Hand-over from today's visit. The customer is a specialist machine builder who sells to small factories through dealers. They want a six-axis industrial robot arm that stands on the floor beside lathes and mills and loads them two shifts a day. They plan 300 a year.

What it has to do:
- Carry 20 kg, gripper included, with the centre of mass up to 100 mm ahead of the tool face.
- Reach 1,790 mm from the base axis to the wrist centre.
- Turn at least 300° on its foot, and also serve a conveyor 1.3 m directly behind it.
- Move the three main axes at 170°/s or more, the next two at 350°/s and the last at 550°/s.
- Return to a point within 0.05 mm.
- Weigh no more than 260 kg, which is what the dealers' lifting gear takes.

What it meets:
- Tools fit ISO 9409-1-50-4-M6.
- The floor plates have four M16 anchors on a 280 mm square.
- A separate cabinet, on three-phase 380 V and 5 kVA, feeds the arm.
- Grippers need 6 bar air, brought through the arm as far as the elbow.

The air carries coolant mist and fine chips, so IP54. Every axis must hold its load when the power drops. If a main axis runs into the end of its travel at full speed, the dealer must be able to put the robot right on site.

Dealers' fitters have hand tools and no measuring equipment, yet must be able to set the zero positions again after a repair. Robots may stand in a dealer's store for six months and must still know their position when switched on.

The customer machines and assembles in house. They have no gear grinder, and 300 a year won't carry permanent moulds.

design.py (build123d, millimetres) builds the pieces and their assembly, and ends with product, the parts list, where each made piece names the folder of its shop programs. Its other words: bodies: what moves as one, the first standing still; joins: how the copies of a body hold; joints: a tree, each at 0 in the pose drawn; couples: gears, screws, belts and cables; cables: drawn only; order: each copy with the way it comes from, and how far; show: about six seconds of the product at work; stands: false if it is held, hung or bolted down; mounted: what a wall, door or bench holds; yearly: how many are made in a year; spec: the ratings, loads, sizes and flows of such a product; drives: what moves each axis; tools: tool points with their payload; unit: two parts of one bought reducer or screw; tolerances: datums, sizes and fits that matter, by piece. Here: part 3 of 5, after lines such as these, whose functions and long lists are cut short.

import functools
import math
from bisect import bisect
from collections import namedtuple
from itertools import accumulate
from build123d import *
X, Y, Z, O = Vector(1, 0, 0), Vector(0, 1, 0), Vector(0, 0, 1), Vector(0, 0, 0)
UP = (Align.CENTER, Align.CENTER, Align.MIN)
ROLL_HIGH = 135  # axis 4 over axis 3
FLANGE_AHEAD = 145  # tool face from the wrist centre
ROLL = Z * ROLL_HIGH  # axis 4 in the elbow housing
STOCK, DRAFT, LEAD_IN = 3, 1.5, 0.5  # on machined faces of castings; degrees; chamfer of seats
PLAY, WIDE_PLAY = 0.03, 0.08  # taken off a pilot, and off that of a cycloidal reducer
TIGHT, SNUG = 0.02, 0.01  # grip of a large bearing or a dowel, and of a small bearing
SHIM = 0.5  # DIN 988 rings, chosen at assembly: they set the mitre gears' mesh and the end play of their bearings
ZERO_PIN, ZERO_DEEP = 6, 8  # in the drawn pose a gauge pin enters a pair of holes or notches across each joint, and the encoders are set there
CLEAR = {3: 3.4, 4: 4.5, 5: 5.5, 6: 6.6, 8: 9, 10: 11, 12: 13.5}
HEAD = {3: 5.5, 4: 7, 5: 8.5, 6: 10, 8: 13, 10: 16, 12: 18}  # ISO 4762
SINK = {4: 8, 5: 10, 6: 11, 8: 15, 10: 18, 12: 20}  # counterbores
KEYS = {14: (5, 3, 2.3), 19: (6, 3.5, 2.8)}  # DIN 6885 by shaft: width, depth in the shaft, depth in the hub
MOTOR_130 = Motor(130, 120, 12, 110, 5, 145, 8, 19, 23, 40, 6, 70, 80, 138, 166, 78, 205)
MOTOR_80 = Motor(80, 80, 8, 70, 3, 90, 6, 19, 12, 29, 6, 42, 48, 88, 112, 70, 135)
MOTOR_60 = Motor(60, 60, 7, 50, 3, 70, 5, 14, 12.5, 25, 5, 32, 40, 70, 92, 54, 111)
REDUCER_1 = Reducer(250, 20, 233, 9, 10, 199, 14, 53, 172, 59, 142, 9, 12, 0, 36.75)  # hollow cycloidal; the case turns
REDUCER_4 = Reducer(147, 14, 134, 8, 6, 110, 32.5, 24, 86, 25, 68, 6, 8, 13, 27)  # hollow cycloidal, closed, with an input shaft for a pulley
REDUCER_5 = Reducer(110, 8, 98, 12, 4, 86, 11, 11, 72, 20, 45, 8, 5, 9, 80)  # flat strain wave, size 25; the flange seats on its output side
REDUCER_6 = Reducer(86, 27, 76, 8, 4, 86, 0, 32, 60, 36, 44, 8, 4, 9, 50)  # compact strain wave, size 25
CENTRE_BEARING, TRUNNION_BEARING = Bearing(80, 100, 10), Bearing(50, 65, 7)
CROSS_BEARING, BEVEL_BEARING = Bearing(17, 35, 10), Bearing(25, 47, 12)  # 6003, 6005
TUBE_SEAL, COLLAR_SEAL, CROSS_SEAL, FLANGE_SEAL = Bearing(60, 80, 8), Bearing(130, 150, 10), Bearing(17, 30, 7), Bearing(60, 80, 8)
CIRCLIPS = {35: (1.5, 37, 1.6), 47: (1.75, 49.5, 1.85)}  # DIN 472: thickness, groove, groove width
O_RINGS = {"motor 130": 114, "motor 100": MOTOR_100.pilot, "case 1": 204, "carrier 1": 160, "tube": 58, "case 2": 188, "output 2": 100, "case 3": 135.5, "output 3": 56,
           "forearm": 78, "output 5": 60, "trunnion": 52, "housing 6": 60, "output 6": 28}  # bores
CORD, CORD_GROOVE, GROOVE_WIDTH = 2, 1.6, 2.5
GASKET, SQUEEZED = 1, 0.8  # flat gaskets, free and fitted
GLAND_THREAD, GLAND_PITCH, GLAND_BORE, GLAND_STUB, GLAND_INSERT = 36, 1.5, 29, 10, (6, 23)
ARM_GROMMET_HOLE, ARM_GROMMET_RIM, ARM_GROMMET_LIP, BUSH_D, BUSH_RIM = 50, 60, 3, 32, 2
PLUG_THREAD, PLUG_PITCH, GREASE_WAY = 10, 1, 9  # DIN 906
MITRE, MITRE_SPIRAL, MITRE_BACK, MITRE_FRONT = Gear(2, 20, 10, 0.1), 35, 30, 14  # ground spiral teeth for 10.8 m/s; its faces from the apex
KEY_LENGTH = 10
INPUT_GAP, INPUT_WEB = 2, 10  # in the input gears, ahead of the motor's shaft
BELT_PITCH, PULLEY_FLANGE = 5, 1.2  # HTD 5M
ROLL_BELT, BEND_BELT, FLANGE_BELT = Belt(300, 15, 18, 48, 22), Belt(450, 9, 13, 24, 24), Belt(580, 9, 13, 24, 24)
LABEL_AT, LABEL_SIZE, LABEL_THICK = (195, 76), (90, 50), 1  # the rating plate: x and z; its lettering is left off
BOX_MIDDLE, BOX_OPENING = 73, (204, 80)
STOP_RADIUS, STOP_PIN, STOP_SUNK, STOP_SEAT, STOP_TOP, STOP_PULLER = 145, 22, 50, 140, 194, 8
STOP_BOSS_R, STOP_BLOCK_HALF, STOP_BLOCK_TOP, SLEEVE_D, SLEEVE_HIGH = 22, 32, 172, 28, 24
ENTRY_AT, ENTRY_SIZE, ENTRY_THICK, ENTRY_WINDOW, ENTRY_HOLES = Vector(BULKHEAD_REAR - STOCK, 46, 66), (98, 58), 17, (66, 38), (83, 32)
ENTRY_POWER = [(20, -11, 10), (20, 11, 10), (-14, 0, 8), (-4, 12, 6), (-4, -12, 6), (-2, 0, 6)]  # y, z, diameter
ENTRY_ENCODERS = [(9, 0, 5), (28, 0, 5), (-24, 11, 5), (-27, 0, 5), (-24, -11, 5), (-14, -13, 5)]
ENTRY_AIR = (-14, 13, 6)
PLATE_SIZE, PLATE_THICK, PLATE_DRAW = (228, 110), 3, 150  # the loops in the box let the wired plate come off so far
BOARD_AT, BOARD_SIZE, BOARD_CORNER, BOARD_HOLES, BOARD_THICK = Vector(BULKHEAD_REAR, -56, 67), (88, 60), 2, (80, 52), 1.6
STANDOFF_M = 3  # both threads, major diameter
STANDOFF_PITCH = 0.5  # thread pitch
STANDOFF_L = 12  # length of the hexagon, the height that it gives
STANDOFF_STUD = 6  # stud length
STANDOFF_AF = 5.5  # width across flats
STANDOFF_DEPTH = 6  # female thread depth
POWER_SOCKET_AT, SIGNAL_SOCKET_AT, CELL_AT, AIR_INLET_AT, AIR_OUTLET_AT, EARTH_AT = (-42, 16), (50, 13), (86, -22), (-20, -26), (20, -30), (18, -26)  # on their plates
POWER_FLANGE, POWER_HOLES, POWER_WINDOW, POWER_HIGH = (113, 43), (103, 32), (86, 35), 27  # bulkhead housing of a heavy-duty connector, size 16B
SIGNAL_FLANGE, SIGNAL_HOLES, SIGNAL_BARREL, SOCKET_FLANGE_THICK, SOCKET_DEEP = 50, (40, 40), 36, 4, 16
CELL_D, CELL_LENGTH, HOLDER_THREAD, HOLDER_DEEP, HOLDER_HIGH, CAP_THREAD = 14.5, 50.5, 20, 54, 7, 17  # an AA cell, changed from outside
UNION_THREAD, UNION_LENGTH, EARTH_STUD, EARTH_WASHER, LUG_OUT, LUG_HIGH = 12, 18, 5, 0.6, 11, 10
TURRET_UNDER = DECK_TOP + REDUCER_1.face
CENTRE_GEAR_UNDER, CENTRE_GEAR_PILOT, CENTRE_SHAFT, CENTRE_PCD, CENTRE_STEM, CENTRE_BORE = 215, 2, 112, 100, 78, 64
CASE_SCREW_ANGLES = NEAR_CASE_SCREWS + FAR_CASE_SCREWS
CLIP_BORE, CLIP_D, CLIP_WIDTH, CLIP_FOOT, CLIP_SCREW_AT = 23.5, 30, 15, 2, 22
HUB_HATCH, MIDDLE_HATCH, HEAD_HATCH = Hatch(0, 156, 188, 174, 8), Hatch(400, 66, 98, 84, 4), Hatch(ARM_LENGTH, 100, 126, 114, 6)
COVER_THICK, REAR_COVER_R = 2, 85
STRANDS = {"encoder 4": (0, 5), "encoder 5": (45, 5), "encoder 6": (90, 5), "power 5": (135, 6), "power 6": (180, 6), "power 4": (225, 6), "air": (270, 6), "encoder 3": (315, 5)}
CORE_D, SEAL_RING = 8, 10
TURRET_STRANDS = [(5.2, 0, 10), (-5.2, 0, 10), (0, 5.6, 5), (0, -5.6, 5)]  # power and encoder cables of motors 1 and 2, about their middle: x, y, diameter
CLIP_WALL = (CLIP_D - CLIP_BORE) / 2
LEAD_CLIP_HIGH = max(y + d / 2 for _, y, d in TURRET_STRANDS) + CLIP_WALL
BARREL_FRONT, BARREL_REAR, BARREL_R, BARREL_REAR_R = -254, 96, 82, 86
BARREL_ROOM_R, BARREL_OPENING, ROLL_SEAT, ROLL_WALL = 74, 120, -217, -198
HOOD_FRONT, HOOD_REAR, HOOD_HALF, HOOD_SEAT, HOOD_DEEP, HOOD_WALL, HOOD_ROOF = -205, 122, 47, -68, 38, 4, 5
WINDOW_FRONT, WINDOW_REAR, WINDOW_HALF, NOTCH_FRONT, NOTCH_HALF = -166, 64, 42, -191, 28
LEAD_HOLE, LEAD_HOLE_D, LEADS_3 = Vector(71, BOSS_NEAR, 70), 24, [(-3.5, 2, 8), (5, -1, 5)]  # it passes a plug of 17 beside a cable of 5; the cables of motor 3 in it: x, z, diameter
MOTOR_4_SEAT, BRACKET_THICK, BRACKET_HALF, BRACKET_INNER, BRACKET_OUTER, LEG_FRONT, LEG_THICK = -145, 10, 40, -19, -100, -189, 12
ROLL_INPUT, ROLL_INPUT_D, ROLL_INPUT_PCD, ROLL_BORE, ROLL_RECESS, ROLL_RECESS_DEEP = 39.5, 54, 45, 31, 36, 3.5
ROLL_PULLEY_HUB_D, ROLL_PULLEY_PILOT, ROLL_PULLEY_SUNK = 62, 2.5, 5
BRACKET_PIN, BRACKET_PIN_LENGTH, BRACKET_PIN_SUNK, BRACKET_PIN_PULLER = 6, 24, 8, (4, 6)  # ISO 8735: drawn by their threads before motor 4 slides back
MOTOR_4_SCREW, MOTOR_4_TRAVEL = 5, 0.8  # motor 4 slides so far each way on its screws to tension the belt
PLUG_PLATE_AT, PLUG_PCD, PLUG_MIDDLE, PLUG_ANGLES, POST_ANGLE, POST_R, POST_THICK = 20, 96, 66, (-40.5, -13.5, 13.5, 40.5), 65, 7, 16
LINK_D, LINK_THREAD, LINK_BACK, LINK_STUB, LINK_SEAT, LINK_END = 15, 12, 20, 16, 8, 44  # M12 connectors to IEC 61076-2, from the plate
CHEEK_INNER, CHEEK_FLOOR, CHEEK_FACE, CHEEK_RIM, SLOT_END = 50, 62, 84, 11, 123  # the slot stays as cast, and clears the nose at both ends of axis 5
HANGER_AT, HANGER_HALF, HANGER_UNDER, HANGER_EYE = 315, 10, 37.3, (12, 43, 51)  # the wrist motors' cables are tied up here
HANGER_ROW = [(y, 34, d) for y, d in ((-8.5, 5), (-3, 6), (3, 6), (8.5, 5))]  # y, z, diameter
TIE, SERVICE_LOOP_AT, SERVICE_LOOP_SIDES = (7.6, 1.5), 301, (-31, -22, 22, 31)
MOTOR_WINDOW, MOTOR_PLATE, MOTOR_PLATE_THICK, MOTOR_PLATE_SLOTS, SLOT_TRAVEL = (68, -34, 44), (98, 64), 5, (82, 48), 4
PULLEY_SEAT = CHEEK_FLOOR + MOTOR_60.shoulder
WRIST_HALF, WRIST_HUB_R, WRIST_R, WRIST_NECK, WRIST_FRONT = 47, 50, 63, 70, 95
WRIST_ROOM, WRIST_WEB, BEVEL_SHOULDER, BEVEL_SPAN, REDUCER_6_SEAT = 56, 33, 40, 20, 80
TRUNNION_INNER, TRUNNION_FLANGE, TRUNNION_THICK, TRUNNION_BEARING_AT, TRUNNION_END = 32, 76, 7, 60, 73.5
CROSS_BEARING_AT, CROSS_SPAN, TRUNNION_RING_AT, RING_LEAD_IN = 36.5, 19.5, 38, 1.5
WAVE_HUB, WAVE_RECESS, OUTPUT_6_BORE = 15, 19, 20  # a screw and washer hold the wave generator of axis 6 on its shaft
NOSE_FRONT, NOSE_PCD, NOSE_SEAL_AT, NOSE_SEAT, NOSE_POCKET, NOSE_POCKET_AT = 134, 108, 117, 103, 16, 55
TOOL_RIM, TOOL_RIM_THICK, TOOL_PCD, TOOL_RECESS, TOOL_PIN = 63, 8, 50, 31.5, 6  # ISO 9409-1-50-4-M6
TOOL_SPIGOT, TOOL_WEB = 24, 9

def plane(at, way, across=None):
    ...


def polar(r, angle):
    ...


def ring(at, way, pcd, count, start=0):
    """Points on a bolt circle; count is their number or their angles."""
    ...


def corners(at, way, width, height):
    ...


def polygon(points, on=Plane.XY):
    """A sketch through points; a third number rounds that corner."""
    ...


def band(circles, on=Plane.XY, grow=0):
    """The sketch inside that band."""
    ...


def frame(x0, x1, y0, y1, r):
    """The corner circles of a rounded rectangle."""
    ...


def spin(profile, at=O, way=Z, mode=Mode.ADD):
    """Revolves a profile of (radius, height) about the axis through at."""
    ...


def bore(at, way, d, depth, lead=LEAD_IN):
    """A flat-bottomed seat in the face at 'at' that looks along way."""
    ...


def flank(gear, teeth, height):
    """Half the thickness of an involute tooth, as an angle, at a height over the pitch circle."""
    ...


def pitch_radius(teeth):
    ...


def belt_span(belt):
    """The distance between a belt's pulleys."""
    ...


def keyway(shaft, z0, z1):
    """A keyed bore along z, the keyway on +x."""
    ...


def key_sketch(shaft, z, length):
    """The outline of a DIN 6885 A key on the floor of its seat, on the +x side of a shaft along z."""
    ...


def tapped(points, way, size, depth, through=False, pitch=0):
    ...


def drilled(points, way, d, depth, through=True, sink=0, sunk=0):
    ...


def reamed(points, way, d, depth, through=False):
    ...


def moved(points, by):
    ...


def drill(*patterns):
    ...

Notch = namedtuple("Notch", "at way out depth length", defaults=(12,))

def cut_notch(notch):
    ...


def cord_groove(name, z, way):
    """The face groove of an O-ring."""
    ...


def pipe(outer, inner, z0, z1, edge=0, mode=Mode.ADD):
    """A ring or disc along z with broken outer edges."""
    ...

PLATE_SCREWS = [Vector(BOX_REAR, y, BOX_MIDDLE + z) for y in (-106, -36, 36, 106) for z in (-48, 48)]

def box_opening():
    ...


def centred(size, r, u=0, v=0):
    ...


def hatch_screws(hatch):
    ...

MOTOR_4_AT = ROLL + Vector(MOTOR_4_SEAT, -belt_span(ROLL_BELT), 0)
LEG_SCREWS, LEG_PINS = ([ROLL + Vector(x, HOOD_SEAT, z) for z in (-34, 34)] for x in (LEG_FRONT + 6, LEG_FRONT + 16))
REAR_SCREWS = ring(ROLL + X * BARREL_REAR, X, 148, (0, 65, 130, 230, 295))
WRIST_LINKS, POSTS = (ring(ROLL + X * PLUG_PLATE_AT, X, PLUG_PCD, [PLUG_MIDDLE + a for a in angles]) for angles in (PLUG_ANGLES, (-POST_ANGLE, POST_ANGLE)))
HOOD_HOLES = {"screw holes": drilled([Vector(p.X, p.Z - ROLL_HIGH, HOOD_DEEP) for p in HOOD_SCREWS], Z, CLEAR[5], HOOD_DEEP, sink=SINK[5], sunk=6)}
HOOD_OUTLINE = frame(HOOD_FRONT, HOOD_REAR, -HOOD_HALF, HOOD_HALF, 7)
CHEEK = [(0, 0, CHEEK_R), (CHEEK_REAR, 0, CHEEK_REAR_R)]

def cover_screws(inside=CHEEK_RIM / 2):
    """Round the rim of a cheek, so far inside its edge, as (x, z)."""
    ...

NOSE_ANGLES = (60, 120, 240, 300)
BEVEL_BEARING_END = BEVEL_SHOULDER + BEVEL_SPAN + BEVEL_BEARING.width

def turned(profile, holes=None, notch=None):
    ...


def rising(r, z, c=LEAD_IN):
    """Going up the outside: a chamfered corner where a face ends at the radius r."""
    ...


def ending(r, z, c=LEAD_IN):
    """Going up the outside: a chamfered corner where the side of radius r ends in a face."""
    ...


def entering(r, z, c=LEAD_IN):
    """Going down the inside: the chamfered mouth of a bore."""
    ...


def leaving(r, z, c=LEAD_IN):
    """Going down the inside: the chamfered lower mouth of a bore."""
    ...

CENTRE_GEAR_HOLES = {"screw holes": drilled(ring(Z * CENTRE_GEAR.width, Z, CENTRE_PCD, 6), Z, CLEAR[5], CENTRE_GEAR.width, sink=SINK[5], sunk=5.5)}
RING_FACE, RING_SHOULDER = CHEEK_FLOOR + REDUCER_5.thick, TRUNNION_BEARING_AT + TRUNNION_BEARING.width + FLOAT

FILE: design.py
BEARING_RING_PROFILE = [*rising((REDUCER_5.body - PLAY) / 2, CHEEK_INNER + 2), ((REDUCER_5.body - PLAY) / 2, CHEEK_FLOOR), *rising(REDUCER_5.flange / 2, CHEEK_FLOOR), *ending(REDUCER_5.flange / 2, RING_FACE),
                        *entering(TRUNNION_BEARING.outer / 2 - 2, RING_FACE), (TRUNNION_BEARING.outer / 2 - 2, RING_SHOULDER), (TRUNNION_BEARING.outer / 2, RING_SHOULDER),
                        *leaving(TRUNNION_BEARING.outer / 2, TRUNNION_BEARING_AT - 0.5), (TRUNNION_FLANGE / 2 + 1.5, TRUNNION_BEARING_AT - 0.5), (TRUNNION_FLANGE / 2 + 1.5, CHEEK_INNER + 2)]
BEARING_RING_HOLES = {"screw holes": drilled(ring(Z * RING_FACE, Z, REDUCER_5.pcd, 6), Z, CLEAR[REDUCER_5.screw], REDUCER_5.thick)}


def make_bearing_ring():
    return turned(BEARING_RING_PROFILE, BEARING_RING_HOLES)


STUB = MOTOR_60.shaft  # under pulleys and mitre gears


def shaft_profile(steps, end):
    """steps: each diameter with the height at which it starts; every step is chamfered."""
    points = [(0, steps[0][1])]
    for k, (d, z) in enumerate(steps):
        top, before, after = steps[k + 1][1] if k + 1 < len(steps) else end, steps[k - 1][0] if k else 0, steps[k + 1][0] if k + 1 < len(steps) else 0
        points += rising(d / 2, z, 0.3) if d > before else [(d / 2, z)]
        points += ending(d / 2, top, 0.3) if d > after else [(d / 2, top)]
    return points + [(0, end)]


CROSS_SHAFT_END = CHEEK_FLOOR + MOTOR_60.stub
CROSS_SHAFT_PROFILE = shaft_profile([(STUB - 0.02, MITRE_FRONT + 0.5), (CROSS_BEARING.bore + SNUG, MITRE_BACK + SHIM), (CROSS_BEARING.bore + 4, CROSS_BEARING_AT + CROSS_BEARING.width),
                                     (CROSS_BEARING.bore + SNUG, CROSS_BEARING_AT + CROSS_SPAN), (STUB - 0.02, PULLEY_SEAT)], CROSS_SHAFT_END)
CROSS_SHAFT_KEYS = ((MITRE_FRONT + MITRE_BACK) / 2, (PULLEY_SEAT + CROSS_SHAFT_END) / 2)
MITRE_THREAD = tapped([Z * (MITRE_FRONT + 0.5)], -Z, 5, 12)
CROSS_SHAFT_HOLES = {"gear thread": MITRE_THREAD, "pulley thread": tapped([Z * CROSS_SHAFT_END], Z, 5, 12)}
BEVEL_SHAFT_END = REDUCER_6_SEAT + WAVE_HUB - 0.5
BEVEL_SHAFT_HOLES = {"gear thread": MITRE_THREAD, "hub thread": tapped([Z * BEVEL_SHAFT_END], Z, 5, 12)}
BEVEL_SHAFT_PROFILE = shaft_profile([(STUB - 0.02, MITRE_FRONT + 0.5), (20, MITRE_BACK + SHIM), (BEVEL_BEARING.bore + SNUG, BEVEL_SHOULDER), (BEVEL_BEARING.bore + 5, BEVEL_SHOULDER + BEVEL_BEARING.width),
                                     (BEVEL_BEARING.bore + SNUG, BEVEL_SHOULDER + BEVEL_SPAN), (20, BEVEL_BEARING_END), (STUB - 0.02, REDUCER_6_SEAT)], BEVEL_SHAFT_END)
BEVEL_SHAFT_KEYS = (CROSS_SHAFT_KEYS[0], (REDUCER_6_SEAT + BEVEL_SHAFT_END) / 2)


def make_shaft(profile, keys, *holes):
    with BuildPart() as shaft:
        spin(profile)
        for z in keys:
            extrude(key_sketch(STUB, z, KEY_LENGTH), 5, dir=X, mode=Mode.SUBTRACT)
        drill(*holes)
    return shaft.part


def make_cross_shaft():
    return make_shaft(CROSS_SHAFT_PROFILE, CROSS_SHAFT_KEYS, *CROSS_SHAFT_HOLES.values())


def make_bevel_shaft():  # z is the distance from the wrist centre along axis 6
    return make_shaft(BEVEL_SHAFT_PROFILE, BEVEL_SHAFT_KEYS, *BEVEL_SHAFT_HOLES.values())


# Nose and tool flange: z is the distance from the wrist centre along axis 6. The nose is set on flange sealant.
NOSE_PROFILE = [*rising(WRIST_R, WRIST_FRONT), (WRIST_R, 106), (57, 119), (46, 130), (37, NOSE_FRONT), *entering(FLANGE_SEAL.bore / 2 + 1, NOSE_FRONT), (FLANGE_SEAL.bore / 2 + 1, NOSE_SEAL_AT + FLANGE_SEAL.width),
                (FLANGE_SEAL.outer / 2, NOSE_SEAL_AT + FLANGE_SEAL.width), *leaving(FLANGE_SEAL.outer / 2, NOSE_SEAL_AT - 2), (REDUCER_6.body / 2 + 0.02, NOSE_SEAL_AT - 2), *leaving(REDUCER_6.body / 2 + 0.02, WRIST_FRONT)]
NOSE_HOLES = {"screw holes": drilled(ring(Z * NOSE_SEAT, Z, NOSE_PCD, NOSE_ANGLES), Z, CLEAR[4], NOSE_SEAT - WRIST_FRONT)}

NOSE_NOTCH = Notch(Vector(TOOL_RIM / 2 - ZERO_PIN, 0, NOSE_FRONT), Z, X, 3, 24)


def make_nose():
    with BuildPart() as nose:
        spin(NOSE_PROFILE)
        for side in (-1, 1):
            split(bisect_by=plane(X * side * WRIST_HALF, -X * side))
        with BuildSketch(Plane.XY.offset(NOSE_SEAT)):  # pockets for the screws
            for angle in NOSE_ANGLES:
                SlotCenterPoint(polar(WRIST_R, angle), polar(NOSE_POCKET_AT, angle), NOSE_POCKET)
        extrude(amount=NOSE_FRONT - NOSE_SEAT, mode=Mode.SUBTRACT)
        cut_notch(NOSE_NOTCH)
        drill(*NOSE_HOLES.values())
    return nose.part


TOOL_SEAT = REDUCER_6_SEAT + REDUCER_6.face
TOOL_FLANGE_PROFILE = [(0, TOOL_SEAT - 3), *rising((TOOL_SPIGOT - PLAY) / 2, TOOL_SEAT - 3), ((TOOL_SPIGOT - PLAY) / 2, TOOL_SEAT), *rising(FLANGE_SEAL.bore / 2, TOOL_SEAT, 1), (FLANGE_SEAL.bore / 2, FLANGE_AHEAD - TOOL_RIM_THICK),
                       (TOOL_RIM / 2, FLANGE_AHEAD - TOOL_RIM_THICK), *ending(TOOL_RIM / 2, FLANGE_AHEAD), *entering(TOOL_RECESS / 2, FLANGE_AHEAD), (TOOL_RECESS / 2, FLANGE_AHEAD - 6), (0, FLANGE_AHEAD - 6)]
TOOL_FLANGE_HOLES = {  # ISO 9409-1-50-4-M6
    "screw holes": drilled(ring(Z * FLANGE_AHEAD, Z, REDUCER_6.out_pcd, REDUCER_6.out_count, 22.5), Z, CLEAR[REDUCER_6.out_screw], FLANGE_AHEAD - TOOL_SEAT, sink=7.5, sunk=FLANGE_AHEAD - TOOL_SEAT - TOOL_WEB),
    "tool threads": tapped(ring(Z * FLANGE_AHEAD, Z, TOOL_PCD, 4, 45), Z, 6, 10),
    "tool pin hole": reamed(ring(Z * FLANGE_AHEAD, Z, TOOL_PCD, 1, -90), Z, TOOL_PIN, 7),
}
TOOL_NOTCH = Notch(Vector(TOOL_RIM / 2, 0, FLANGE_AHEAD), Z, X, FLANGE_AHEAD - NOSE_FRONT + NOSE_NOTCH.depth)


def make_tool_flange():
    return turned(TOOL_FLANGE_PROFILE, TOOL_FLANGE_HOLES, TOOL_NOTCH)


# ================================================================ roll motor bracket: origin on axis 4 in the motor's seat
BRACKET_AT = ROLL + X * MOTOR_4_SEAT
LEG_TOP, BRACKET_RECESS = HOOD_SEAT - LEG_THICK, MOTOR_80.pilot + 2 * MOTOR_4_TRAVEL
BRACKET_OUTLINE = frame(BRACKET_OUTER, BRACKET_INNER, -BRACKET_HALF, BRACKET_HALF, 4)
BRACKET_HOLES = {
    "motor threads": tapped(ring(MOTOR_4_AT - BRACKET_AT, X, MOTOR_80.pcd, 4, 45), X, MOTOR_4_SCREW, BRACKET_THICK, True),
    "leg screw holes": drilled(moved(LEG_SCREWS, -BRACKET_AT - Y * LEG_THICK), -Y, CLEAR[6], LEG_THICK),
    "leg pin holes": reamed(moved(LEG_PINS, -BRACKET_AT - Y * LEG_THICK), -Y, BRACKET_PIN + PLAY, LEG_THICK, True),
}


def make_roll_motor_bracket():
    with BuildPart() as bracket:
        extrude(band(BRACKET_OUTLINE, Plane.YZ), BRACKET_THICK, dir=-X)
        for side in (-1, 1):
            with Locations((LEG_FRONT - MOTOR_4_SEAT, LEG_TOP, side * (NOTCH_HALF + BRACKET_HALF) / 2)):
                Box(MOTOR_4_SEAT - LEG_FRONT, LEG_THICK, BRACKET_HALF - NOTCH_HALF, align=(Align.MIN, Align.MIN, Align.CENTER))
        bore(MOTOR_4_AT - BRACKET_AT, X, BRACKET_RECESS, MOTOR_80.spigot + 1)
        bore(MOTOR_4_AT - BRACKET_AT, X, 2 * NOTCH_HALF - 2, BRACKET_THICK, 0)
        drill(*BRACKET_HOLES.values())
    return bracket.part


# ================================================================ sheet pieces, each on z = 0
# An outline, as circles of a band or one circle; its holes (x, y, d); its windows, as bands.
Blank = namedtuple("Blank", "outline holes windows thick")
PLATE_OUTLINE = frame(-PLATE_SIZE[0] / 2, PLATE_SIZE[0] / 2, -PLATE_SIZE[1] / 2, PLATE_SIZE[1] / 2, 6)
PLATE_HOLES = [(p.Y, p.Z - BOX_MIDDLE, CLEAR[5]) for p in PLATE_SCREWS]
SOCKET_THREADS = tapped([p for at, holes in ((POWER_SOCKET_AT, POWER_HOLES), (SIGNAL_SOCKET_AT, SIGNAL_HOLES)) for p in corners(Vector(*at, PLATE_THICK), Z, *holes)], Z, 4, PLATE_THICK, True)
CONNECTOR_PLATE = Blank(PLATE_OUTLINE, [*PLATE_HOLES, (*EARTH_AT, CLEAR[EARTH_STUD]), *[(*at, d + 0.4) for at, d in ((SIGNAL_SOCKET_AT, SIGNAL_BARREL), (CELL_AT, HOLDER_THREAD), (AIR_INLET_AT, UNION_THREAD))]],
                        [centred(POWER_WINDOW, 3, *POWER_SOCKET_AT)], PLATE_THICK)
PLATE_GASKET = Blank(PLATE_OUTLINE, PLATE_HOLES, [[(y, z - BOX_MIDDLE, r) for y, z, r in box_opening()]], GASKET)
SIDE_GASKET = Blank(CHEEK, [(x, y, CLEAR[4]) for x, y in cover_screws()], [[(x, y, r - CHEEK_RIM) for x, y, r in CHEEK]], GASKET)
WRIST_MOTOR_PLATE = Blank(frame(-MOTOR_PLATE[0] / 2, MOTOR_PLATE[0] / 2, -MOTOR_PLATE[1] / 2, MOTOR_PLATE[1] / 2, 6), [(0, 0, MOTOR_60.pilot + 0.4)],
                          [[(p.X + u * SLOT_TRAVEL / 2, p.Y, CLEAR[4] / 2) for u in (-1, 1)] for p in corners(O, Z, *MOTOR_PLATE_SLOTS)], MOTOR_PLATE_THICK)
MOTOR_PLATE_THREADS = tapped(ring(Z * MOTOR_PLATE_THICK, Z, MOTOR_60.pcd, 4, 45), Z, MOTOR_60.screw, MOTOR_PLATE_THICK, True)


def plug_plate():
    """An arc round axis 4, clear of the leads that twist there."""
    links, (first_post, last_post) = ([(p.Y, p.Z - ROLL_HIGH) for p in points] for points in (WRIST_LINKS, POSTS))
    outline = [(*first_post, POST_R + 1), *[(*at, 10.5) for at in links], (*last_post, POST_R + 1), (0, 0, 12 - PLUG_PCD / 2)]
    return Blank(outline, [*[(*at, CLEAR[5]) for at in (first_post, last_post)], *[(*at, LINK_THREAD + 0.4) for at in links]], [], COVER_THICK)


def hatch_cover(hatch):
    grommet = [] if hatch is MIDDLE_HATCH else [(0, 0, ARM_GROMMET_HOLE)]
    return Blank([(0, 0, hatch.cover / 2)], [*[(p.X, hatch.at - p.Z, CLEAR[5]) for p in hatch_screws(hatch)], *grommet], [], COVER_THICK)


def hatch_gasket(hatch):
    return Blank([(0, 0, hatch.cover / 2)], [*hatch_cover(hatch).holes[:hatch.count], (0, 0, hatch.opening)], [], GASKET)


def hood_gasket():
    """Its window follows the hood's rim and goes round the four bosses."""
    holes, r, rim, boss = [(p.X, p.Y, CLEAR[5]) for p in HOOD_HOLES["screw holes"].points], 2, HOOD_HALF - HOOD_WALL, 6
    (front, low, _), (rear, _, _) = holes[0], holes[2]
    half = [(HOOD_FRONT + HOOD_WALL + r, low + boss + r, r), (front + boss - r, low + boss - r, -r), (front + boss + r, r - rim, r), (rear - boss - r, r - rim, r),
            (rear - boss + r, low + boss - r, -r), (rear + boss - r, low + boss - r, -r), (rear + boss + r, r - rim, r), (HOOD_REAR - HOOD_WALL - r, r - rim, r)]
    return Blank(HOOD_OUTLINE, holes, [half + [(x, -y, r) for x, y, r in half[::-1]]], GASKET)


def make_sheet(blank, *holes):
    with BuildPart() as sheet:
        with BuildSketch():
            if len(blank.outline) == 1:
                Circle(blank.outline[0][2])
            else:
                add(band(blank.outline))
            for x, y, d in blank.holes:
                with Locations((x, y)):
                    Circle(d / 2, mode=Mode.SUBTRACT)
            for window in blank.windows:
                add(band(window), mode=Mode.SUBTRACT)
        extrude(amount=blank.thick)
        drill(*holes)
    return sheet.part


def make_connector_plate():
    return make_sheet(CONNECTOR_PLATE, SOCKET_THREADS)


def make_plate_gasket():
    return make_sheet(PLATE_GASKET)


def make_side_gasket():
    return make_sheet(SIDE_GASKET)


def make_hood_gasket():
    return make_sheet(hood_gasket())


def make_hub_gasket():
    return make_sheet(hatch_gasket(HUB_HATCH))


def make_middle_gasket():
    return make_sheet(hatch_gasket(MIDDLE_HATCH))


def make_head_gasket():
    return make_sheet(hatch_gasket(HEAD_HATCH))


def make_motor_plate():
    return make_sheet(WRIST_MOTOR_PLATE, MOTOR_PLATE_THREADS)


def make_plug_plate():
    return make_sheet(plug_plate())


def make_hub_cover():
    return make_sheet(hatch_cover(HUB_HATCH))


def make_middle_cover():
    return make_sheet(hatch_cover(MIDDLE_HATCH))


def make_head_cover():
    return make_sheet(hatch_cover(HEAD_HATCH))


# The rear cover's tab closes the end of the hood; a dab of sealant fills each end of its fold.
TAB_RADIUS, TAB_HIGH = 2, HOOD_REAR - BARREL_REAR - SQUEEZED
TAB_ROOT = HOOD_SEAT + TAB_RADIUS + COVER_THICK
REAR_COVER_HOLES = [*[(p.Y, p.Z - ROLL_HIGH, CLEAR[5]) for p in REAR_SCREWS], (*AIR_OUTLET_AT, UNION_THREAD + 0.4)]
REAR_GASKET = Blank([(HOOD_SEAT + 3.2, 50, 3), (HOOD_SEAT + 3.2, -50, 3), (0, 0, REAR_COVER_R - 1)], [*REAR_COVER_HOLES[:-1], (0, 0, BARREL_OPENING)], [], GASKET)


def make_rear_gasket():
    return make_sheet(REAR_GASKET)


def make_rear_cover():
    with BuildPart() as cover:
        add(make_sheet(Blank([(0, 0, REAR_COVER_R)], REAR_COVER_HOLES, [], COVER_THICK)))
        split(bisect_by=Plane.YZ.offset(TAB_ROOT))
        outer = TAB_ROOT - TAB_RADIUS - COVER_THICK
        section_ = [(TAB_ROOT + 1, 0), (TAB_ROOT + 1, COVER_THICK), (outer + COVER_THICK, COVER_THICK, TAB_RADIUS), (outer + COVER_THICK, TAB_HIGH), (outer, TAB_HIGH), (outer, 0, TAB_RADIUS + COVER_THICK)]
        extrude(polygon(section_, Plane.XZ), HOOD_HALF, both=True)
    return cover.part


def make_encoder_board():
    return make_sheet(Blank(centred(BOARD_SIZE, BOARD_CORNER), [(p.X, p.Y, 3.2) for p in corners(O, Z, *BOARD_HOLES)], [], BOARD_THICK))


# ================================================================ bought: servo motors
Plug = namedtuple("Plug", "thread stub width high reach")
POWER_PLUG, SMALL_PLUG = Plug(23, 10, 30, 42, 30), Plug(10, 5, 14, 11, 14)


def power_plug(motor):
    return POWER_PLUG if motor.frame >= 100 else SMALL_PLUG


def sockets(motor):
    """Where the power plug and the encoder plug seat."""
    return Vector(motor.case / 2 + (8 if motor.frame >= 100 else 0), 0, motor.body - power_plug(motor).width / 2 - 1), Vector(motor.cap / 2, 0, (motor.brake + motor.length) / 2)


def motor_section(motor, size, z):
    """The square case, its corners scooped for the flange screws."""
    scoop = HEAD[motor.screw] / 2 + 2
    with BuildSketch(Plane.XY.offset(z)) as sketch:
        Rectangle(size, size)
        with PolarLocations(motor.pcd / 2 + 10, 4, 45):
            SlotCenterToCenter(20, 2 * scoop, mode=Mode.SUBTRACT)
    return sketch.sketch


def stator_size(motor):
    return round(1.6 * motor.rotor), motor.plate + (motor.body - motor.plate - motor.stack) / 2


def make_motor_housing(motor):
    outer, _ = stator_size(motor)
    at, plug = sockets(motor)[0], power_plug(motor)
    with BuildPart() as housing:
        with BuildSketch():
            Rectangle(motor.frame, motor.frame)
            Circle(motor.pcd / 2 + motor.screw + 1, mode=Mode.INTERSECT)
        extrude(amount=motor.plate)
        pipe(motor.pilot - PLAY, 0, -motor.spigot, 1, LEAD_IN)
        extrude(motor_section(motor, motor.case, motor.plate), motor.body - motor.plate)
        if motor.frame >= 100:
            with BuildSketch(Plane.XY.offset(motor.plate + 8)):  # flutes of the extruded case
                with PolarLocations(motor.case / 2, 4):
                    with GridLocations(0, motor.case * 0.42, 1, 2):
                        Rectangle(4, 7)
            extrude(amount=motor.body - motor.plate - 16, mode=Mode.SUBTRACT)
            with Locations(at):
                Box(12, plug.width + 2, plug.width + 2, align=(Align.MAX, Align.CENTER, Align.CENTER))
        if motor is MOTOR_130:
            cord_groove("motor 130", 0, -Z)
        spin([(0, -2), (plug.thread / 2, -2), (plug.thread / 2, plug.stub), (0, plug.stub)], at, X)
        pipe(outer, 0, motor.plate + 2, motor.body - 4, mode=Mode.SUBTRACT)
        pipe(motor.shaft + 5.1, 0, -motor.spigot, motor.body, mode=Mode.SUBTRACT)
        drill(drilled(ring(Z * motor.plate, Z, motor.pcd, 4, 45), Z, CLEAR[motor.screw], motor.plate))
    return housing.part


def make_motor_stator(motor):
    outer, z = stator_size(motor)
    with BuildPart() as stator:
        pipe(outer, motor.rotor + 1, z, z + motor.stack)
        pipe(outer - 6, motor.rotor + 5, z - 0.15 * motor.stack, z + 1.15 * motor.stack, 2)  # end turns
    return stator.part


def end_thread(size, z):
    return tapped([Z * z], -Z, size, 2.5 * size)


def keyed_stub(d, shoulder, end):
    """A shaft end below z = shoulder with its key on +x."""
    width, deep, hub = KEYS[d]
    pipe(d - 0.02, 0, end, shoulder + 1, 0.3)
    extrude(key_sketch(d, (shoulder + end) / 2, shoulder - end - 2), width, dir=X)


def make_motor_rotor(motor):
    _, z = stator_size(motor)
    with BuildPart() as rotor:
        pipe(motor.shaft + 5, 0, -motor.shoulder, motor.brake + 8)
        pipe(motor.rotor, 0, z, z + motor.stack)
        pipe(0.5 * motor.cap, 0, motor.brake + 6, motor.brake + 8)  # code disc
        keyed_stub(motor.shaft, -motor.shoulder, -motor.stub)
        drill(end_thread(motor.end_screw, -motor.stub))
    return rotor.part


def make_motor_brake(motor):
    with BuildPart() as brake:
        extrude(motor_section(motor, motor.case, motor.body), 0.45 * (motor.brake - motor.body))
        pipe(motor.case - 4, 0, motor.body, motor.brake, 0.04 * motor.case)
        if motor.frame >= 100:
            with Locations((0, 0, motor.brake)):  # sunk tie screws
                with PolarLocations(0.4 * motor.case, 4, 45):
                    Cylinder(4, 8, mode=Mode.SUBTRACT)
        pipe(motor.shaft + 5.1, 0, motor.body, motor.brake, mode=Mode.SUBTRACT)
    return brake.part


def make_motor_encoder(motor):
    at = sockets(motor)[1]
    with BuildPart() as encoder:
        with BuildSketch(Plane.XY.offset(motor.brake)) as cap:
            RegularPolygon(motor.cap / 2 - 3, 6, major_radius=False, rotation=30)
            fillet(cap.vertices(), motor.cap / (6 if motor.frame == 100 else 3))
        extrude(amount=motor.length - motor.brake)
        fillet(encoder.faces().sort_by(Axis.Z)[-1].edges(), 2.5)
        with Locations(at):
            Box(6, SMALL_PLUG.width, SMALL_PLUG.width, align=(Align.MAX, Align.CENTER, Align.CENTER))
        spin([(0, -2), (SMALL_PLUG.thread / 2, -2), (SMALL_PLUG.thread / 2, SMALL_PLUG.stub), (0, SMALL_PLUG.stub)], at, X)
        pipe(0.5 * motor.cap + 4, 0, motor.brake, motor.brake + 10, mode=Mode.SUBTRACT)
    return encoder.part


def make_plug(plug):
    """A right-angle plug on z = 0, its cable outlet to +x."""
    with BuildPart() as body:
        with BuildSketch():
            RectangleRounded(plug.width, plug.width, plug.width / 4)
        extrude(amount=plug.high)
        chamfer(body.faces().sort_by(Axis.Z)[-1].edges(), plug.width / 12)
        spin([(0, 0), (0.3 * plug.width, 0), (0.3 * plug.width, plug.reach), (0, plug.reach)], outlet(plug) - X * plug.reach, X)
        pipe(plug.thread, 0, 0, plug.stub + 1, mode=Mode.SUBTRACT)
    return body.part


def outlet(plug):
    return Vector(plug.reach, 0, plug.high - 0.4 * plug.width)


# ================================================================ bought: reducers
def flange_holes(reducer, start=0):
    return drilled(ring(Z * reducer.thick, Z, reducer.pcd, reducer.count, start), Z, CLEAR[reducer.screw], reducer.thick)


def output_threads(reducer, start=0):
    return tapped(ring(Z * reducer.face, Z, reducer.out_pcd, reducer.out_count, start), Z, reducer.out_screw, reducer.out_depth)


def reducer_case(reducer):
    pipe(reducer.body - WIDE_PLAY, 0, -reducer.below, reducer.above, 0.8)
    pipe(reducer.flange, 0, 0, reducer.thick, 0.5)


CASE_1_THREADS = tapped(ring(O, -Z, REDUCER_1.pcd, CASE_SCREW_ANGLES), -Z, REDUCER_1.screw, REDUCER_1.thick, True)
CARRIER_SUNK, CARRIER_BORE, CENTRE_SHAFT_END = 21, 71, TURRET_UNDER - CENTRE_GEAR_UNDER - CENTRE_GEAR_PILOT
CENTRE_SHAFT_THREADS = tapped([Vector(p.X, p.Y, CENTRE_SHAFT_END) for p in CENTRE_GEAR_HOLES["screw holes"].points], -Z, 5, 10.5)


def make_reducer_1_case():
    with BuildPart() as case:
        reducer_case(REDUCER_1)
        pipe(REDUCER_1.output + 0.1, 0, -REDUCER_1.below, REDUCER_1.above, mode=Mode.SUBTRACT)
        cord_groove("case 1", 0, -Z)
        drill(CASE_1_THREADS)
    return case.part


def make_reducer_1_carrier():
    top = -REDUCER_1.below
    with BuildPart() as carrier:
        pipe(REDUCER_1.output - WIDE_PLAY, CARRIER_BORE, top, REDUCER_1.face, LEAD_IN)
        pipe(CENTRE_STEM + 0.1, 0, top, 31, mode=Mode.SUBTRACT)
        pipe(CENTRE_SHAFT + 1, 0, top, CENTRE_SHAFT_END + 15.5, mode=Mode.SUBTRACT)
        cord_groove("carrier 1", REDUCER_1.face, Z)
        drill(drilled(ring(Z * top, -Z, REDUCER_1.out_pcd, REDUCER_1.out_count), -Z, CLEAR[REDUCER_1.out_screw], REDUCER_1.face - top, sink=SINK[REDUCER_1.out_screw], sunk=CARRIER_SUNK))
    return carrier.part


def make_reducer_1_input():
    with BuildPart() as shaft:
        pipe(CENTRE_SHAFT - PLAY, CENTRE_BORE, CENTRE_SHAFT_END, CENTRE_SHAFT_END + 15, 0.3)
        pipe(CENTRE_STEM, CENTRE_BORE, CENTRE_SHAFT_END + 1, 30.5)
        drill(CENTRE_SHAFT_THREADS)
    return shaft.part


def make_cycloidal_case(reducer, number):
    with BuildPart() as case:
        reducer_case(reducer)
        pipe(reducer.output + 0.1, 0, -reducer.below, reducer.above, mode=Mode.SUBTRACT)
        cord_groove(f"case {number}", 0, -Z)
        drill(flange_holes(reducer))
    return case.part


def make_cycloidal_output(reducer, number):
    with BuildPart() as output:
        pipe(reducer.output - WIDE_PLAY, 0, -reducer.below, reducer.face, LEAD_IN)
        pipe(24.1, 0, -reducer.below, reducer.face, mode=Mode.SUBTRACT)
        cord_groove(f"output {number}", reducer.face, Z)
        drill(output_threads(reducer, 90))
    return output.part


def make_cycloidal_input(reducer, motor, motor_seat):
    """The input gear, its keyed sleeve drawn onto the motor's shaft by a screw; motor_seat from the reducer's seat."""
    start, floor = motor_seat + motor.shoulder, motor_seat + motor.stub + INPUT_GAP
    with BuildPart() as gear:
        pipe(34, 0, start, start + 36, 1)
        pipe(24, 0, start + 30, reducer.face - 8.5)
        keyway(motor.shaft, start, floor)
        pipe(CLEAR[motor.end_screw], 0, floor, floor + INPUT_WEB, mode=Mode.SUBTRACT)
        pipe(SINK[motor.end_screw], 0, floor + INPUT_WEB, reducer.face, mode=Mode.SUBTRACT)
    return gear.part


ROLL_INPUT_STEM, ROLL_CARRIER_REAR = 40, -20
ROLL_INPUT_THREADS = tapped(ring(-Z * ROLL_INPUT, -Z, ROLL_INPUT_PCD, 6), -Z, 4, 9)


def make_reducer_4_housing():
    with BuildPart() as case:
        reducer_case(REDUCER_4)
        pipe(ROLL_INPUT_D + 0.1, 0, -REDUCER_4.below, 13 - ROLL_INPUT, mode=Mode.SUBTRACT)
        pipe(REDUCER_4.output + 0.1, 0, ROLL_CARRIER_REAR - 0.3, REDUCER_4.above, mode=Mode.SUBTRACT)
        pipe(ROLL_INPUT_STEM + 0.1, 0, -REDUCER_4.below, 0, mode=Mode.SUBTRACT)
        drill(flange_holes(REDUCER_4, 22.5))
    return case.part


def make_reducer_4_output():
    with BuildPart() as output:
        pipe(REDUCER_4.output - PLAY, ROLL_BORE, ROLL_CARRIER_REAR, REDUCER_4.face, LEAD_IN)
        pipe(ROLL_INPUT_STEM + 0.9, 0, ROLL_CARRIER_REAR, 0.5, mode=Mode.SUBTRACT)
        bore(Z * REDUCER_4.face, Z, ROLL_RECESS, ROLL_RECESS_DEEP, 0.3)
        drill(output_threads(REDUCER_4))
    return output.part


def make_reducer_4_input():
    with BuildPart() as shaft:
        pipe(ROLL_INPUT_STEM, ROLL_BORE, 1 - ROLL_INPUT, 0)
        pipe(ROLL_INPUT_D - PLAY, ROLL_BORE, -ROLL_INPUT, 12.6 - ROLL_INPUT, 0.3)
        drill(ROLL_INPUT_THREADS)
    return shaft.part


def make_reducer_5_housing():
    with BuildPart() as case:
        pipe(REDUCER_5.body - PLAY, 0, -1, REDUCER_5.above, 0.8)
        pipe(REDUCER_5.flange, 0, -REDUCER_5.thick, 0, 0.5)
        pipe(70, 0, -REDUCER_5.below, -1, 0.8)
        pipe(REDUCER_5.output + 0.1, 0, 0, REDUCER_5.above, mode=Mode.SUBTRACT)
        pipe(20.1, 0, -REDUCER_5.below, 1, mode=Mode.SUBTRACT)
        drill(drilled(ring(O, Z, REDUCER_5.pcd, REDUCER_5.count), Z, CLEAR[REDUCER_5.screw], REDUCER_5.thick))
    return case.part


def make_reducer_5_output():
    with BuildPart() as output:
        pipe(REDUCER_5.output - PLAY, 0, 0.3, REDUCER_5.face, LEAD_IN)
        pipe(36.5, 0, 0, 12, mode=Mode.SUBTRACT)
        cord_groove("output 5", REDUCER_5.face, Z)
        drill(output_threads(REDUCER_5, 22.5))
    return output.part


def make_reducer_5_input():
    with BuildPart() as shaft:
        pipe(20, 0, -MOTOR_60.shoulder, 2)
        pipe(36, 0, 1, 11.5)  # wave generator
        keyed_stub(STUB, -MOTOR_60.shoulder, -MOTOR_60.stub)
        drill(end_thread(5, -MOTOR_60.stub))
    return shaft.part


def make_reducer_6_housing():
    with BuildPart() as case:
        pipe(REDUCER_6.body - PLAY, 26.1, 0, REDUCER_6.above, 0.8)
        pipe(REDUCER_6.output + 0.1, 0, 8, REDUCER_6.above, mode=Mode.SUBTRACT)
        cord_groove("housing 6", 0, -Z)
        drill(drilled(ring(Z * REDUCER_6.above, Z, REDUCER_6.pcd, REDUCER_6.count, 22.5), Z, CLEAR[REDUCER_6.screw], REDUCER_6.above, sink=7.5, sunk=REDUCER_6.above - REDUCER_6.thick))
    return case.part


def make_reducer_6_output():
    with BuildPart() as output:
        pipe(REDUCER_6.output - PLAY, 0, 8.3, REDUCER_6.face, LEAD_IN)
        pipe(54, 0, 8, 22.5, mode=Mode.SUBTRACT)
        pipe(OUTPUT_6_BORE, 0, 8, REDUCER_6.face, mode=Mode.SUBTRACT)
        bore(Z * REDUCER_6.face, Z, TOOL_SPIGOT, 4)
        cord_groove("output 6", REDUCER_6.face, Z)
        drill(output_threads(REDUCER_6, 22.5))
    return output.part


def make_reducer_6_input():
    with BuildPart() as hub:
        pipe(26, 0, 0, 10)
        pipe(53.5, 0, 9, 22)  # wave generator
        keyway(STUB, 0, WAVE_HUB)
        pipe(WAVE_RECESS, 0, WAVE_HUB, 22, mode=Mode.SUBTRACT)
    return hub.part


# ================================================================ bought: drive parts, bearings, seals, fittings
BELT_LAND, BELT_BACK = 0.57, 1.17
BELT_TOOTH = [(0.58, 1.94), (1.07, 1.61), (1.44, 0.97), (1.8, 0)]  # HTD 5M: from the tooth's middle, depth under the land


def toothed(teeth):
    """The sketch of a pulley, with a land on +x."""
    with BuildSketch() as sketch:
        Circle(pitch_radius(teeth) - BELT_LAND)
        with PolarLocations(pitch_radius(teeth) - BELT_LAND, teeth, 180 / teeth):
            Polygon((1, 1.95), *[(-deep - 0.12, u + 0.1) for u, deep in BELT_TOOTH[::-1]], *[(-deep - 0.12, -u - 0.1) for u, deep in BELT_TOOTH], (1, -1.95), align=None, mode=Mode.SUBTRACT)
    return sketch.sketch


def make_pulley(belt, shaft):
    teeth = toothed(belt.driving)
    with BuildPart() as pulley:
        extrude(teeth, belt.pulley_width)
        for z in (0, belt.pulley_width - PULLEY_FLANGE):
            pipe(2 * pitch_radius(belt.driving) + 4, 0, z, z + PULLEY_FLANGE)
        keyway(shaft, 0, belt.pulley_width)
    return pulley.part


ROLL_PULLEY_AT = MOTOR_4_SEAT - MOTOR_80.shoulder  # its rear face; z points to the reducer
ROLL_PULLEY_SEAT = ROLL_PULLEY_AT - ROLL_SEAT - ROLL_INPUT
ROLL_PULLEY_HOLES = drilled(ring(Z * ROLL_PULLEY_SUNK, -Z, ROLL_INPUT_PCD, 6), -Z, CLEAR[4], ROLL_PULLEY_SEAT - ROLL_PULLEY_SUNK)


def make_roll_pulley():
    """It has no flanges, so that the belt slides on from behind."""
    teeth, end = toothed(ROLL_BELT.driven), ROLL_PULLEY_SEAT + ROLL_PULLEY_PILOT
    with BuildPart() as pulley:
        extrude(teeth, ROLL_BELT.pulley_width)
        pipe(ROLL_PULLEY_HUB_D, 0, ROLL_BELT.pulley_width, end)
        bore(Z * end, Z, ROLL_INPUT_D, ROLL_PULLEY_PILOT)
        bore(O, -Z, ROLL_INPUT_D, ROLL_PULLEY_SUNK)
        pipe(ROLL_BORE, 0, 0, end, mode=Mode.SUBTRACT)
        drill(ROLL_PULLEY_HOLES)
    return pulley.part


def make_belt(belt):
    """Round the driven pulley at the origin and the driving one along +x, in the middle of their width."""
    span, big, small = belt_span(belt), pitch_radius(belt.driven), pitch_radius(belt.driving)
    leave = math.acos((big - small) / span)
    wrap, straight = big * (math.pi - leave), span * math.sin(leave)

    def at(s, h):
        """The point h outside the pitch line, s along it from -x."""
        side, s = (1, s) if s < belt.length / 2 else (-1, belt.length - s)
        run = min(max(s - wrap, 0), straight)
        x, r, t = (0, big, max(math.pi - s / big, leave)) if run < straight else (span, small, leave - (s - wrap - run) / small)
        run *= run < straight
        return x + (r + h) * math.cos(t) + run * math.sin(t), side * ((r + h) * math.sin(t) - run * math.cos(t))

    tooth = [(-u, deep) for u, deep in BELT_TOOTH[::-1]] + BELT_TOOTH
    with BuildPart() as loop:
        with BuildSketch(Plane.XY.offset((belt.pulley_width - belt.width) / 2)):
            add(band([(0, 0, big + BELT_BACK), (span, 0, small + BELT_BACK)]))
            Polygon(*[at((k + 0.5) * BELT_PITCH + u, -BELT_LAND - deep) for k in range(belt.length // BELT_PITCH) for u, deep in tooth][::-1], align=None, mode=Mode.SUBTRACT)
        extrude(amount=belt.width)
    return loop.part


def make_mitre_gear(hand):
    """Spiral teeth on a 45 degree cone whose apex is the origin; the heel of a tooth and the keyway lie on +x. hand: 1 right, -1 left."""
    pitch, lean = MITRE.module * MITRE.teeth / 2, math.sqrt(0.5)
    small = 1 - MITRE.width * lean / pitch
    heights = [h * MITRE.module for h in (-1.4, -0.8, -0.35, 0.1, 0.55, 1)]

    def corner(height, side):
        return Vector(pitch + height * lean, side * (flank(MITRE, MITRE.teeth / lean, height) * (pitch / lean + height) - 0.06), pitch - height * lean)

    heel = [corner(h, 1) for h in heights] + [corner(h, -1) for h in heights[::-1]]
    root = (pitch - 1.25 * MITRE.module * lean, pitch + 1.25 * MITRE.module * lean)
    shares = [small + 0.01 + (0.985 - small) * k / 4 for k in range(5)]
    twist = hand * math.degrees(math.tan(math.radians(MITRE_SPIRAL)) / lean)
    tooth = Solid.make_loft([Wire.make_polygon([(p * k).rotate(Axis.Z, twist * math.log(k)) for p in heel]) for k in shares])
    with BuildPart() as gear:
        spin([(0, MITRE_FRONT), (root[0] * small, MITRE_FRONT), (root[0] * small, root[1] * small), root, (16.5, root[1] + root[0] - 16.5), (16.5, MITRE_BACK), (0, MITRE_BACK)])
        with PolarLocations(0, MITRE.teeth):
            add(tooth)
        keyway(STUB, 0, MITRE_BACK)
    return gear.part


def make_ring(outer, inner, high, edge=0):
    with BuildPart() as part:
        pipe(outer, inner, 0, high, edge)
    return part.part


def race(bearing):
    return bearing.bore + 0.33 * (bearing.outer - bearing.bore)


def ball_track(bearing, gap):
    """Going up: the inner ring's outside with its groove."""
    r, w, deep = race(bearing) / 2 + gap, bearing.width, 0.05 * (bearing.outer - bearing.bore)
    return [(r, 0), (r, 0.3 * w + gap), (r - deep, 0.42 * w + gap), (r - deep, 0.58 * w - gap), (r, 0.7 * w - gap), (r, w)]


def make_inner_ring(bearing):
    return turned([(bearing.bore / 2, 0), *ball_track(bearing, 0), (bearing.bore / 2, bearing.width)])


def make_outer_ring(bearing):
    """With its balls and seals."""
    return turned([*rising(bearing.outer / 2, 0, 0.3), *ending(bearing.outer / 2, bearing.width, 0.3), *ball_track(bearing, 0.03)[::-1]])


def make_shaft_seal(seal):
    """The air side on z = 0, the sprung lip toward the grease."""
    r, room, w = seal.bore / 2, (seal.outer - seal.bore) / 2, seal.width
    case = [(0.93, 0), (1, 0.1), (1, 0.9), (0.93, 1), (0.76, 1), (0.72, 0.95), (0.72, 0.28)]
    lip = [(0.3, 0.28), (0.25, 0.42), (0.3, 0.56), (0.4, 0.66), (0.36, 0.88), (0.23, 0.95), (0, 0.72), (0.205, 0.28), (0.22, 0)]
    return turned([(r + a * room, b * w) for a, b in case] + [(r + a * w, b * w) for a, b in lip])


def make_o_ring(name):
    with BuildPart() as o_ring:
        Torus((O_RINGS[name] + CORD) / 2, CORD / 2)
    return o_ring.part


def make_circlip(bore_d):
    thick, groove, _ = CIRCLIPS[bore_d]
    with BuildPart() as clip:
        with BuildSketch():
            Circle(groove / 2)
            with Locations((0.8, 0)):
                Circle(groove / 2 - 0.08 * bore_d, mode=Mode.SUBTRACT)
            Rectangle(groove, 0.2 * bore_d, align=(Align.MIN, Align.CENTER), mode=Mode.SUBTRACT)
        extrude(amount=thick)
    return clip.part


def make_stop_sleeve():
    return make_ring(SLEEVE_D, STOP_PIN - 0.4, SLEEVE_HIGH, 0.8)


def make_key():
    with BuildPart() as key:
        extrude(key_sketch(STUB, 0, KEY_LENGTH), KEYS[STUB][0], dir=X)
    return key.part


def make_shim(inner, outer):
    return make_ring(outer - 0.1, inner + 0.05, SHIM)


BRACKET_PIN_THREAD = tapped([Z * BRACKET_PIN_LENGTH], Z, *BRACKET_PIN_PULLER)


def make_bracket_pin():
    return turned([(0, 0), *rising(BRACKET_PIN / 2, 0), *ending(BRACKET_PIN / 2, BRACKET_PIN_LENGTH, 0.3), (0, BRACKET_PIN_LENGTH)], {"puller thread": BRACKET_PIN_THREAD})

def make_standoff_standoff():
    up, down = (Align.CENTER, Align.CENTER, Align.MIN), (Align.CENTER, Align.CENTER, Align.MAX)
    with BuildPart() as standoff:
        Cylinder(0.59 * STANDOFF_AF, STANDOFF_L, align=up)
        chamfer(standoff.edges().filter_by(GeomType.CIRCLE), 0.08 * STANDOFF_AF)  # turned ends, which cut the hexagon's corners
        with BuildSketch():
            RegularPolygon(STANDOFF_AF / 2, 6, major_radius=False, rotation=30)
        extrude(amount=STANDOFF_L, mode=Mode.INTERSECT)
        with Locations((0, 0, STANDOFF_L)):
            Cylinder(STANDOFF_M / 2, STANDOFF_DEPTH, align=down, mode=Mode.SUBTRACT)  # female thread, at its major diameter
        Cylinder(STANDOFF_M / 2 - 0.65 * STANDOFF_PITCH, 1.5 * STANDOFF_PITCH, align=down)  # undercut
        with Locations((0, 0, -1.5 * STANDOFF_PITCH)):
            Cylinder(STANDOFF_M / 2, STANDOFF_STUD - 1.5 * STANDOFF_PITCH, align=down)  # stud
        chamfer(standoff.edges().group_by(Axis.Z)[0], 0.6 * STANDOFF_PITCH)
    return standoff.part


def make_arm_grommet():
    """Slit; the cover lies between z = 0 and its thickness, and the harness bush turns in the greased bore."""
    rim, hole, low, high = ARM_GROMMET_RIM / 2, ARM_GROMMET_HOLE / 2, -ARM_GROMMET_LIP, COVER_THICK + ARM_GROMMET_LIP
    return turned([(BUSH_D / 2, low, 2), (rim, low, 1), (rim, 0), (hole, 0), (hole, COVER_THICK), (rim, COVER_THICK), (rim, high, 1), (BUSH_D / 2, high, 2)])


def sealing_holes(z, depth):
    """One hole for each line of the bundle."""
    return [drilled([Vector(*at, z)], Z, d, depth) for at, d in [((0, 0), CORE_D), *[(polar(SEAL_RING, angle), d) for angle, d in STRANDS.values()]]]


def make_harness_bush():
    """Slit to each hole; it grips the lines, and its rims keep it in the grommet, whose middle is z = 0."""
    r, half = BUSH_D / 2 + 0.2, COVER_THICK / 2 + ARM_GROMMET_LIP
    side = [(r, half), (r + BUSH_RIM, half), *ending(r + BUSH_RIM, half + BUSH_RIM, 1), (0, half + BUSH_RIM)]
    return turned([*[(u, -z) for u, z in side[::-1]], *side], dict(enumerate(sealing_holes(half + BUSH_RIM, 2 * (half + BUSH_RIM)))))


def make_entry_frame():  # its two halves, gasket and slit inserts are drawn as one
    lines = [*ENTRY_POWER, *ENTRY_ENCODERS, ENTRY_AIR]
    return make_sheet(Blank(centred(ENTRY_SIZE, 10), [*lines, *[(p.X, p.Y, CLEAR[4]) for p in corners(O, Z, *ENTRY_HOLES)]], [], ENTRY_THICK))


def make_rating_plate():
    return make_sheet(Blank(centred(LABEL_SIZE, 3), [], [], LABEL_THICK))


def make_grommet():
    """Slit, so that it goes round both cables; its rim lies on z = 0."""
    with BuildPart() as grommet:
        spin([(0, -12), *rising(LEAD_HOLE_D / 2 + 0.2, -12, 1), (LEAD_HOLE_D / 2 + 0.2, 0), (LEAD_HOLE_D / 2 + 2, 0), (LEAD_HOLE_D / 2 + 2, 2, 1), (0, 2)])
        for x, y, d in LEADS_3:
            drill(drilled([Vector(x, y, 2)], Z, d, 14))
    return grommet.part


def hexagon(across, z0, z1, mode=Mode.ADD):
    with BuildSketch(Plane.XY.offset(z0)) as sketch:
        RegularPolygon(across / 2, 6, major_radius=False)
    extrude(sketch.sketch, z1 - z0, mode=mode)


def make_gland():  # its two halves, its sealing washer and the slit nine-hole insert are drawn as one
    with BuildPart() as gland:
        hexagon(41, 0, 6)
        hexagon(41, 9, 20)
        spin([(0, -GLAND_STUB), (GLAND_THREAD / 2, -GLAND_STUB), (GLAND_THREAD / 2, 20), (19, 20), (16, 25), (0, 25)])
        for z0, z1 in ((-GLAND_STUB, GLAND_INSERT[0]), (GLAND_INSERT[1], 25)):
            pipe(GLAND_BORE, 0, z0, z1, mode=Mode.SUBTRACT)
        drill(*sealing_holes(GLAND_INSERT[1], GLAND_INSERT[1] - GLAND_INSERT[0]))
    return gland.part


def make_lock_nut(thread, across, high=5):
    with BuildPart() as nut:
        hexagon(across, 0, high)
        pipe(thread, 0, 0, high, mode=Mode.SUBTRACT)
    return nut.part


def socket_flange(size, holes):
    return make_sheet(Blank(centred(size, 4), [(p.X, p.Y, CLEAR[4]) for p in corners(O, Z, *holes)], [], SOCKET_FLANGE_THICK))


def make_power_socket():  # contacts and locking levers are left off
    flange, insert = socket_flange(POWER_FLANGE, POWER_HOLES), [size - 1 for size in POWER_WINDOW]
    with BuildPart() as socket:
        add(flange)
        extrude(band(centred((POWER_HOLES[0] - 9.5, POWER_FLANGE[1]), 5)), POWER_HIGH)
        extrude(band(centred(insert, 3)), -SOCKET_DEEP)
        extrude(band(centred(insert, 3), Plane.XY.offset(POWER_HIGH)), -8, mode=Mode.SUBTRACT)
    return socket.part


def make_signal_socket():
    flange = socket_flange((SIGNAL_FLANGE, SIGNAL_FLANGE), SIGNAL_HOLES)
    with BuildPart() as socket:
        add(flange)
        spin([(0, -SOCKET_DEEP), (SIGNAL_BARREL / 2, -SOCKET_DEEP), (SIGNAL_BARREL / 2, 0), (19, 0), (19, 20), (16.5, 20), (16.5, 6), (0, 6)])
        with Locations((16.5, 0, 6)):  # key
            Box(4, 3, 14, align=UP)
    return socket.part


def make_link_socket():  # its shoulder lies on z = 0; contacts and key are left off
    return turned([(0, -LINK_BACK), *rising(LINK_D / 2, -LINK_BACK, 2), (LINK_D / 2, 0), (LINK_THREAD / 2, 0), *ending(LINK_THREAD / 2, LINK_STUB), (0, LINK_STUB)])


def make_link_plug():
    r, thread_r = LINK_D / 2, LINK_THREAD / 2
    return turned([(0, LINK_STUB), (thread_r, LINK_STUB), (thread_r, LINK_SEAT), *rising(r, LINK_SEAT), *ending(r, LINK_STUB + 4, 1), (r - 1, LINK_END - 10), (r - 3, LINK_END), (0, LINK_END)])


CELL_FLOOR = 1 - CELL_LENGTH


def make_cell_holder():  # its sealing washer and sprung contacts are left off
    r, room = HOLDER_THREAD / 2, CELL_D / 2 + 0.25
    return turned([(0, -HOLDER_DEEP), *rising(r, -HOLDER_DEEP), (r, 0), (r + 3, 0), *ending(r + 3, HOLDER_HIGH), (CAP_THREAD / 2, HOLDER_HIGH), (CAP_THREAD / 2, 0), (room, 0), (room, CELL_FLOOR), (0, CELL_FLOOR)])


def make_cell_cap():
    with BuildPart() as cap:
        pipe(CAP_THREAD, 0, CELL_FLOOR + CELL_LENGTH, HOLDER_HIGH)
        hexagon(HOLDER_THREAD, HOLDER_HIGH, HOLDER_HIGH + 6)
    return cap.part


def make_backup_cell():
    with BuildPart() as cell:
        pipe(CELL_D, 0, 0, CELL_LENGTH - 1.2, 0.4)
        pipe(5, 0, 0, CELL_LENGTH)
    return cell.part


def make_air_union():
    with BuildPart() as union:
        hexagon(17, 0, 5)
        pipe(UNION_THREAD, 0, -UNION_LENGTH, 12, 0.5)
        pipe(6, 0, -UNION_LENGTH, 12, mode=Mode.SUBTRACT)
    return union.part


def make_harness_clip():
    """Its foot lies on z = 0 round the screw, the loop toward -x."""
    with BuildPart() as clip:
        with BuildSketch(Plane.XZ):
            with Locations((-CLIP_SCREW_AT, CLIP_D / 2)):
                Circle(CLIP_D / 2)
                Circle(CLIP_BORE / 2, mode=Mode.SUBTRACT)
            with Locations((-CLIP_SCREW_AT, 0)):
                Rectangle(CLIP_SCREW_AT + 8, CLIP_FOOT, align=(Align.MIN, Align.MIN))
        extrude(amount=CLIP_WIDTH / 2, both=True)
        pipe(CLEAR[6], 0, 0, CLIP_FOOT, mode=Mode.SUBTRACT)
    return clip.part


def make_lead_clip():
    """It lies like the harness clip, its band pulled tight round the four leads."""
    leads = [(x - CLIP_SCREW_AT, y + LEAD_CLIP_HIGH, d / 2) for x, y, d in sorted(TURRET_STRANDS, key=lambda lead: math.atan2(lead[1], lead[0]))]
    with BuildPart() as clip:
        extrude(band(leads, Plane.XZ, CLIP_WALL), CLIP_WIDTH / 2, both=True)
        extrude(band(leads, Plane.XZ), CLIP_WIDTH, both=True, mode=Mode.SUBTRACT)
        with Locations((-CLIP_SCREW_AT, 0, 0)):
            Box(CLIP_SCREW_AT + 8, CLIP_WIDTH, CLIP_FOOT, align=(Align.MIN, Align.CENTER, Align.MIN))
        pipe(CLEAR[6], 0, 0, CLIP_FOOT, mode=Mode.SUBTRACT)
    return clip.part


def make_tie(inside):
    """Drawn round cables and through an eye, across x; its head lies beside the first circle."""
    (width, thick), (y, z, r) = TIE, inside[0]
    with BuildPart() as tie:
        extrude(band(inside, Plane.YZ, thick), width / 2, both=True)
        extrude(band(inside, Plane.YZ), width, both=True, mode=Mode.SUBTRACT)
        with Locations((0, y + r + 0.5, z)):
            Box(width + 5, 7, 9, align=(Align.CENTER, Align.MIN, Align.CENTER))
    return tie.part


def make_forearm_tie():
    row = [(y, z, d / 2) for y, z, d in HANGER_ROW]
    return make_tie([row[-1], *[(side * HANGER_HALF, HANGER_EYE[1] - 0.2, 0.3) for side in (1, -1)], *row[:-1]])


def make_earth_lug():
    with BuildPart() as lug:
        pipe(10, CLEAR[EARTH_STUD], 0, 1)
        with Locations((4, 0, 0)):
            Box(9, 5, 1, align=(Align.MIN, Align.CENTER, Align.MIN))
        spin([(0, 0), (2.4, 0), (2.4, LUG_HIGH), (0, LUG_HIGH)], X * LUG_OUT)
    return lug.part


def make_grease_plug():
    with BuildPart() as plug:
        pipe(PLUG_THREAD, 0, -8, 0, 0.5)
        hexagon(5, -4, 0, Mode.SUBTRACT)
    return plug.part
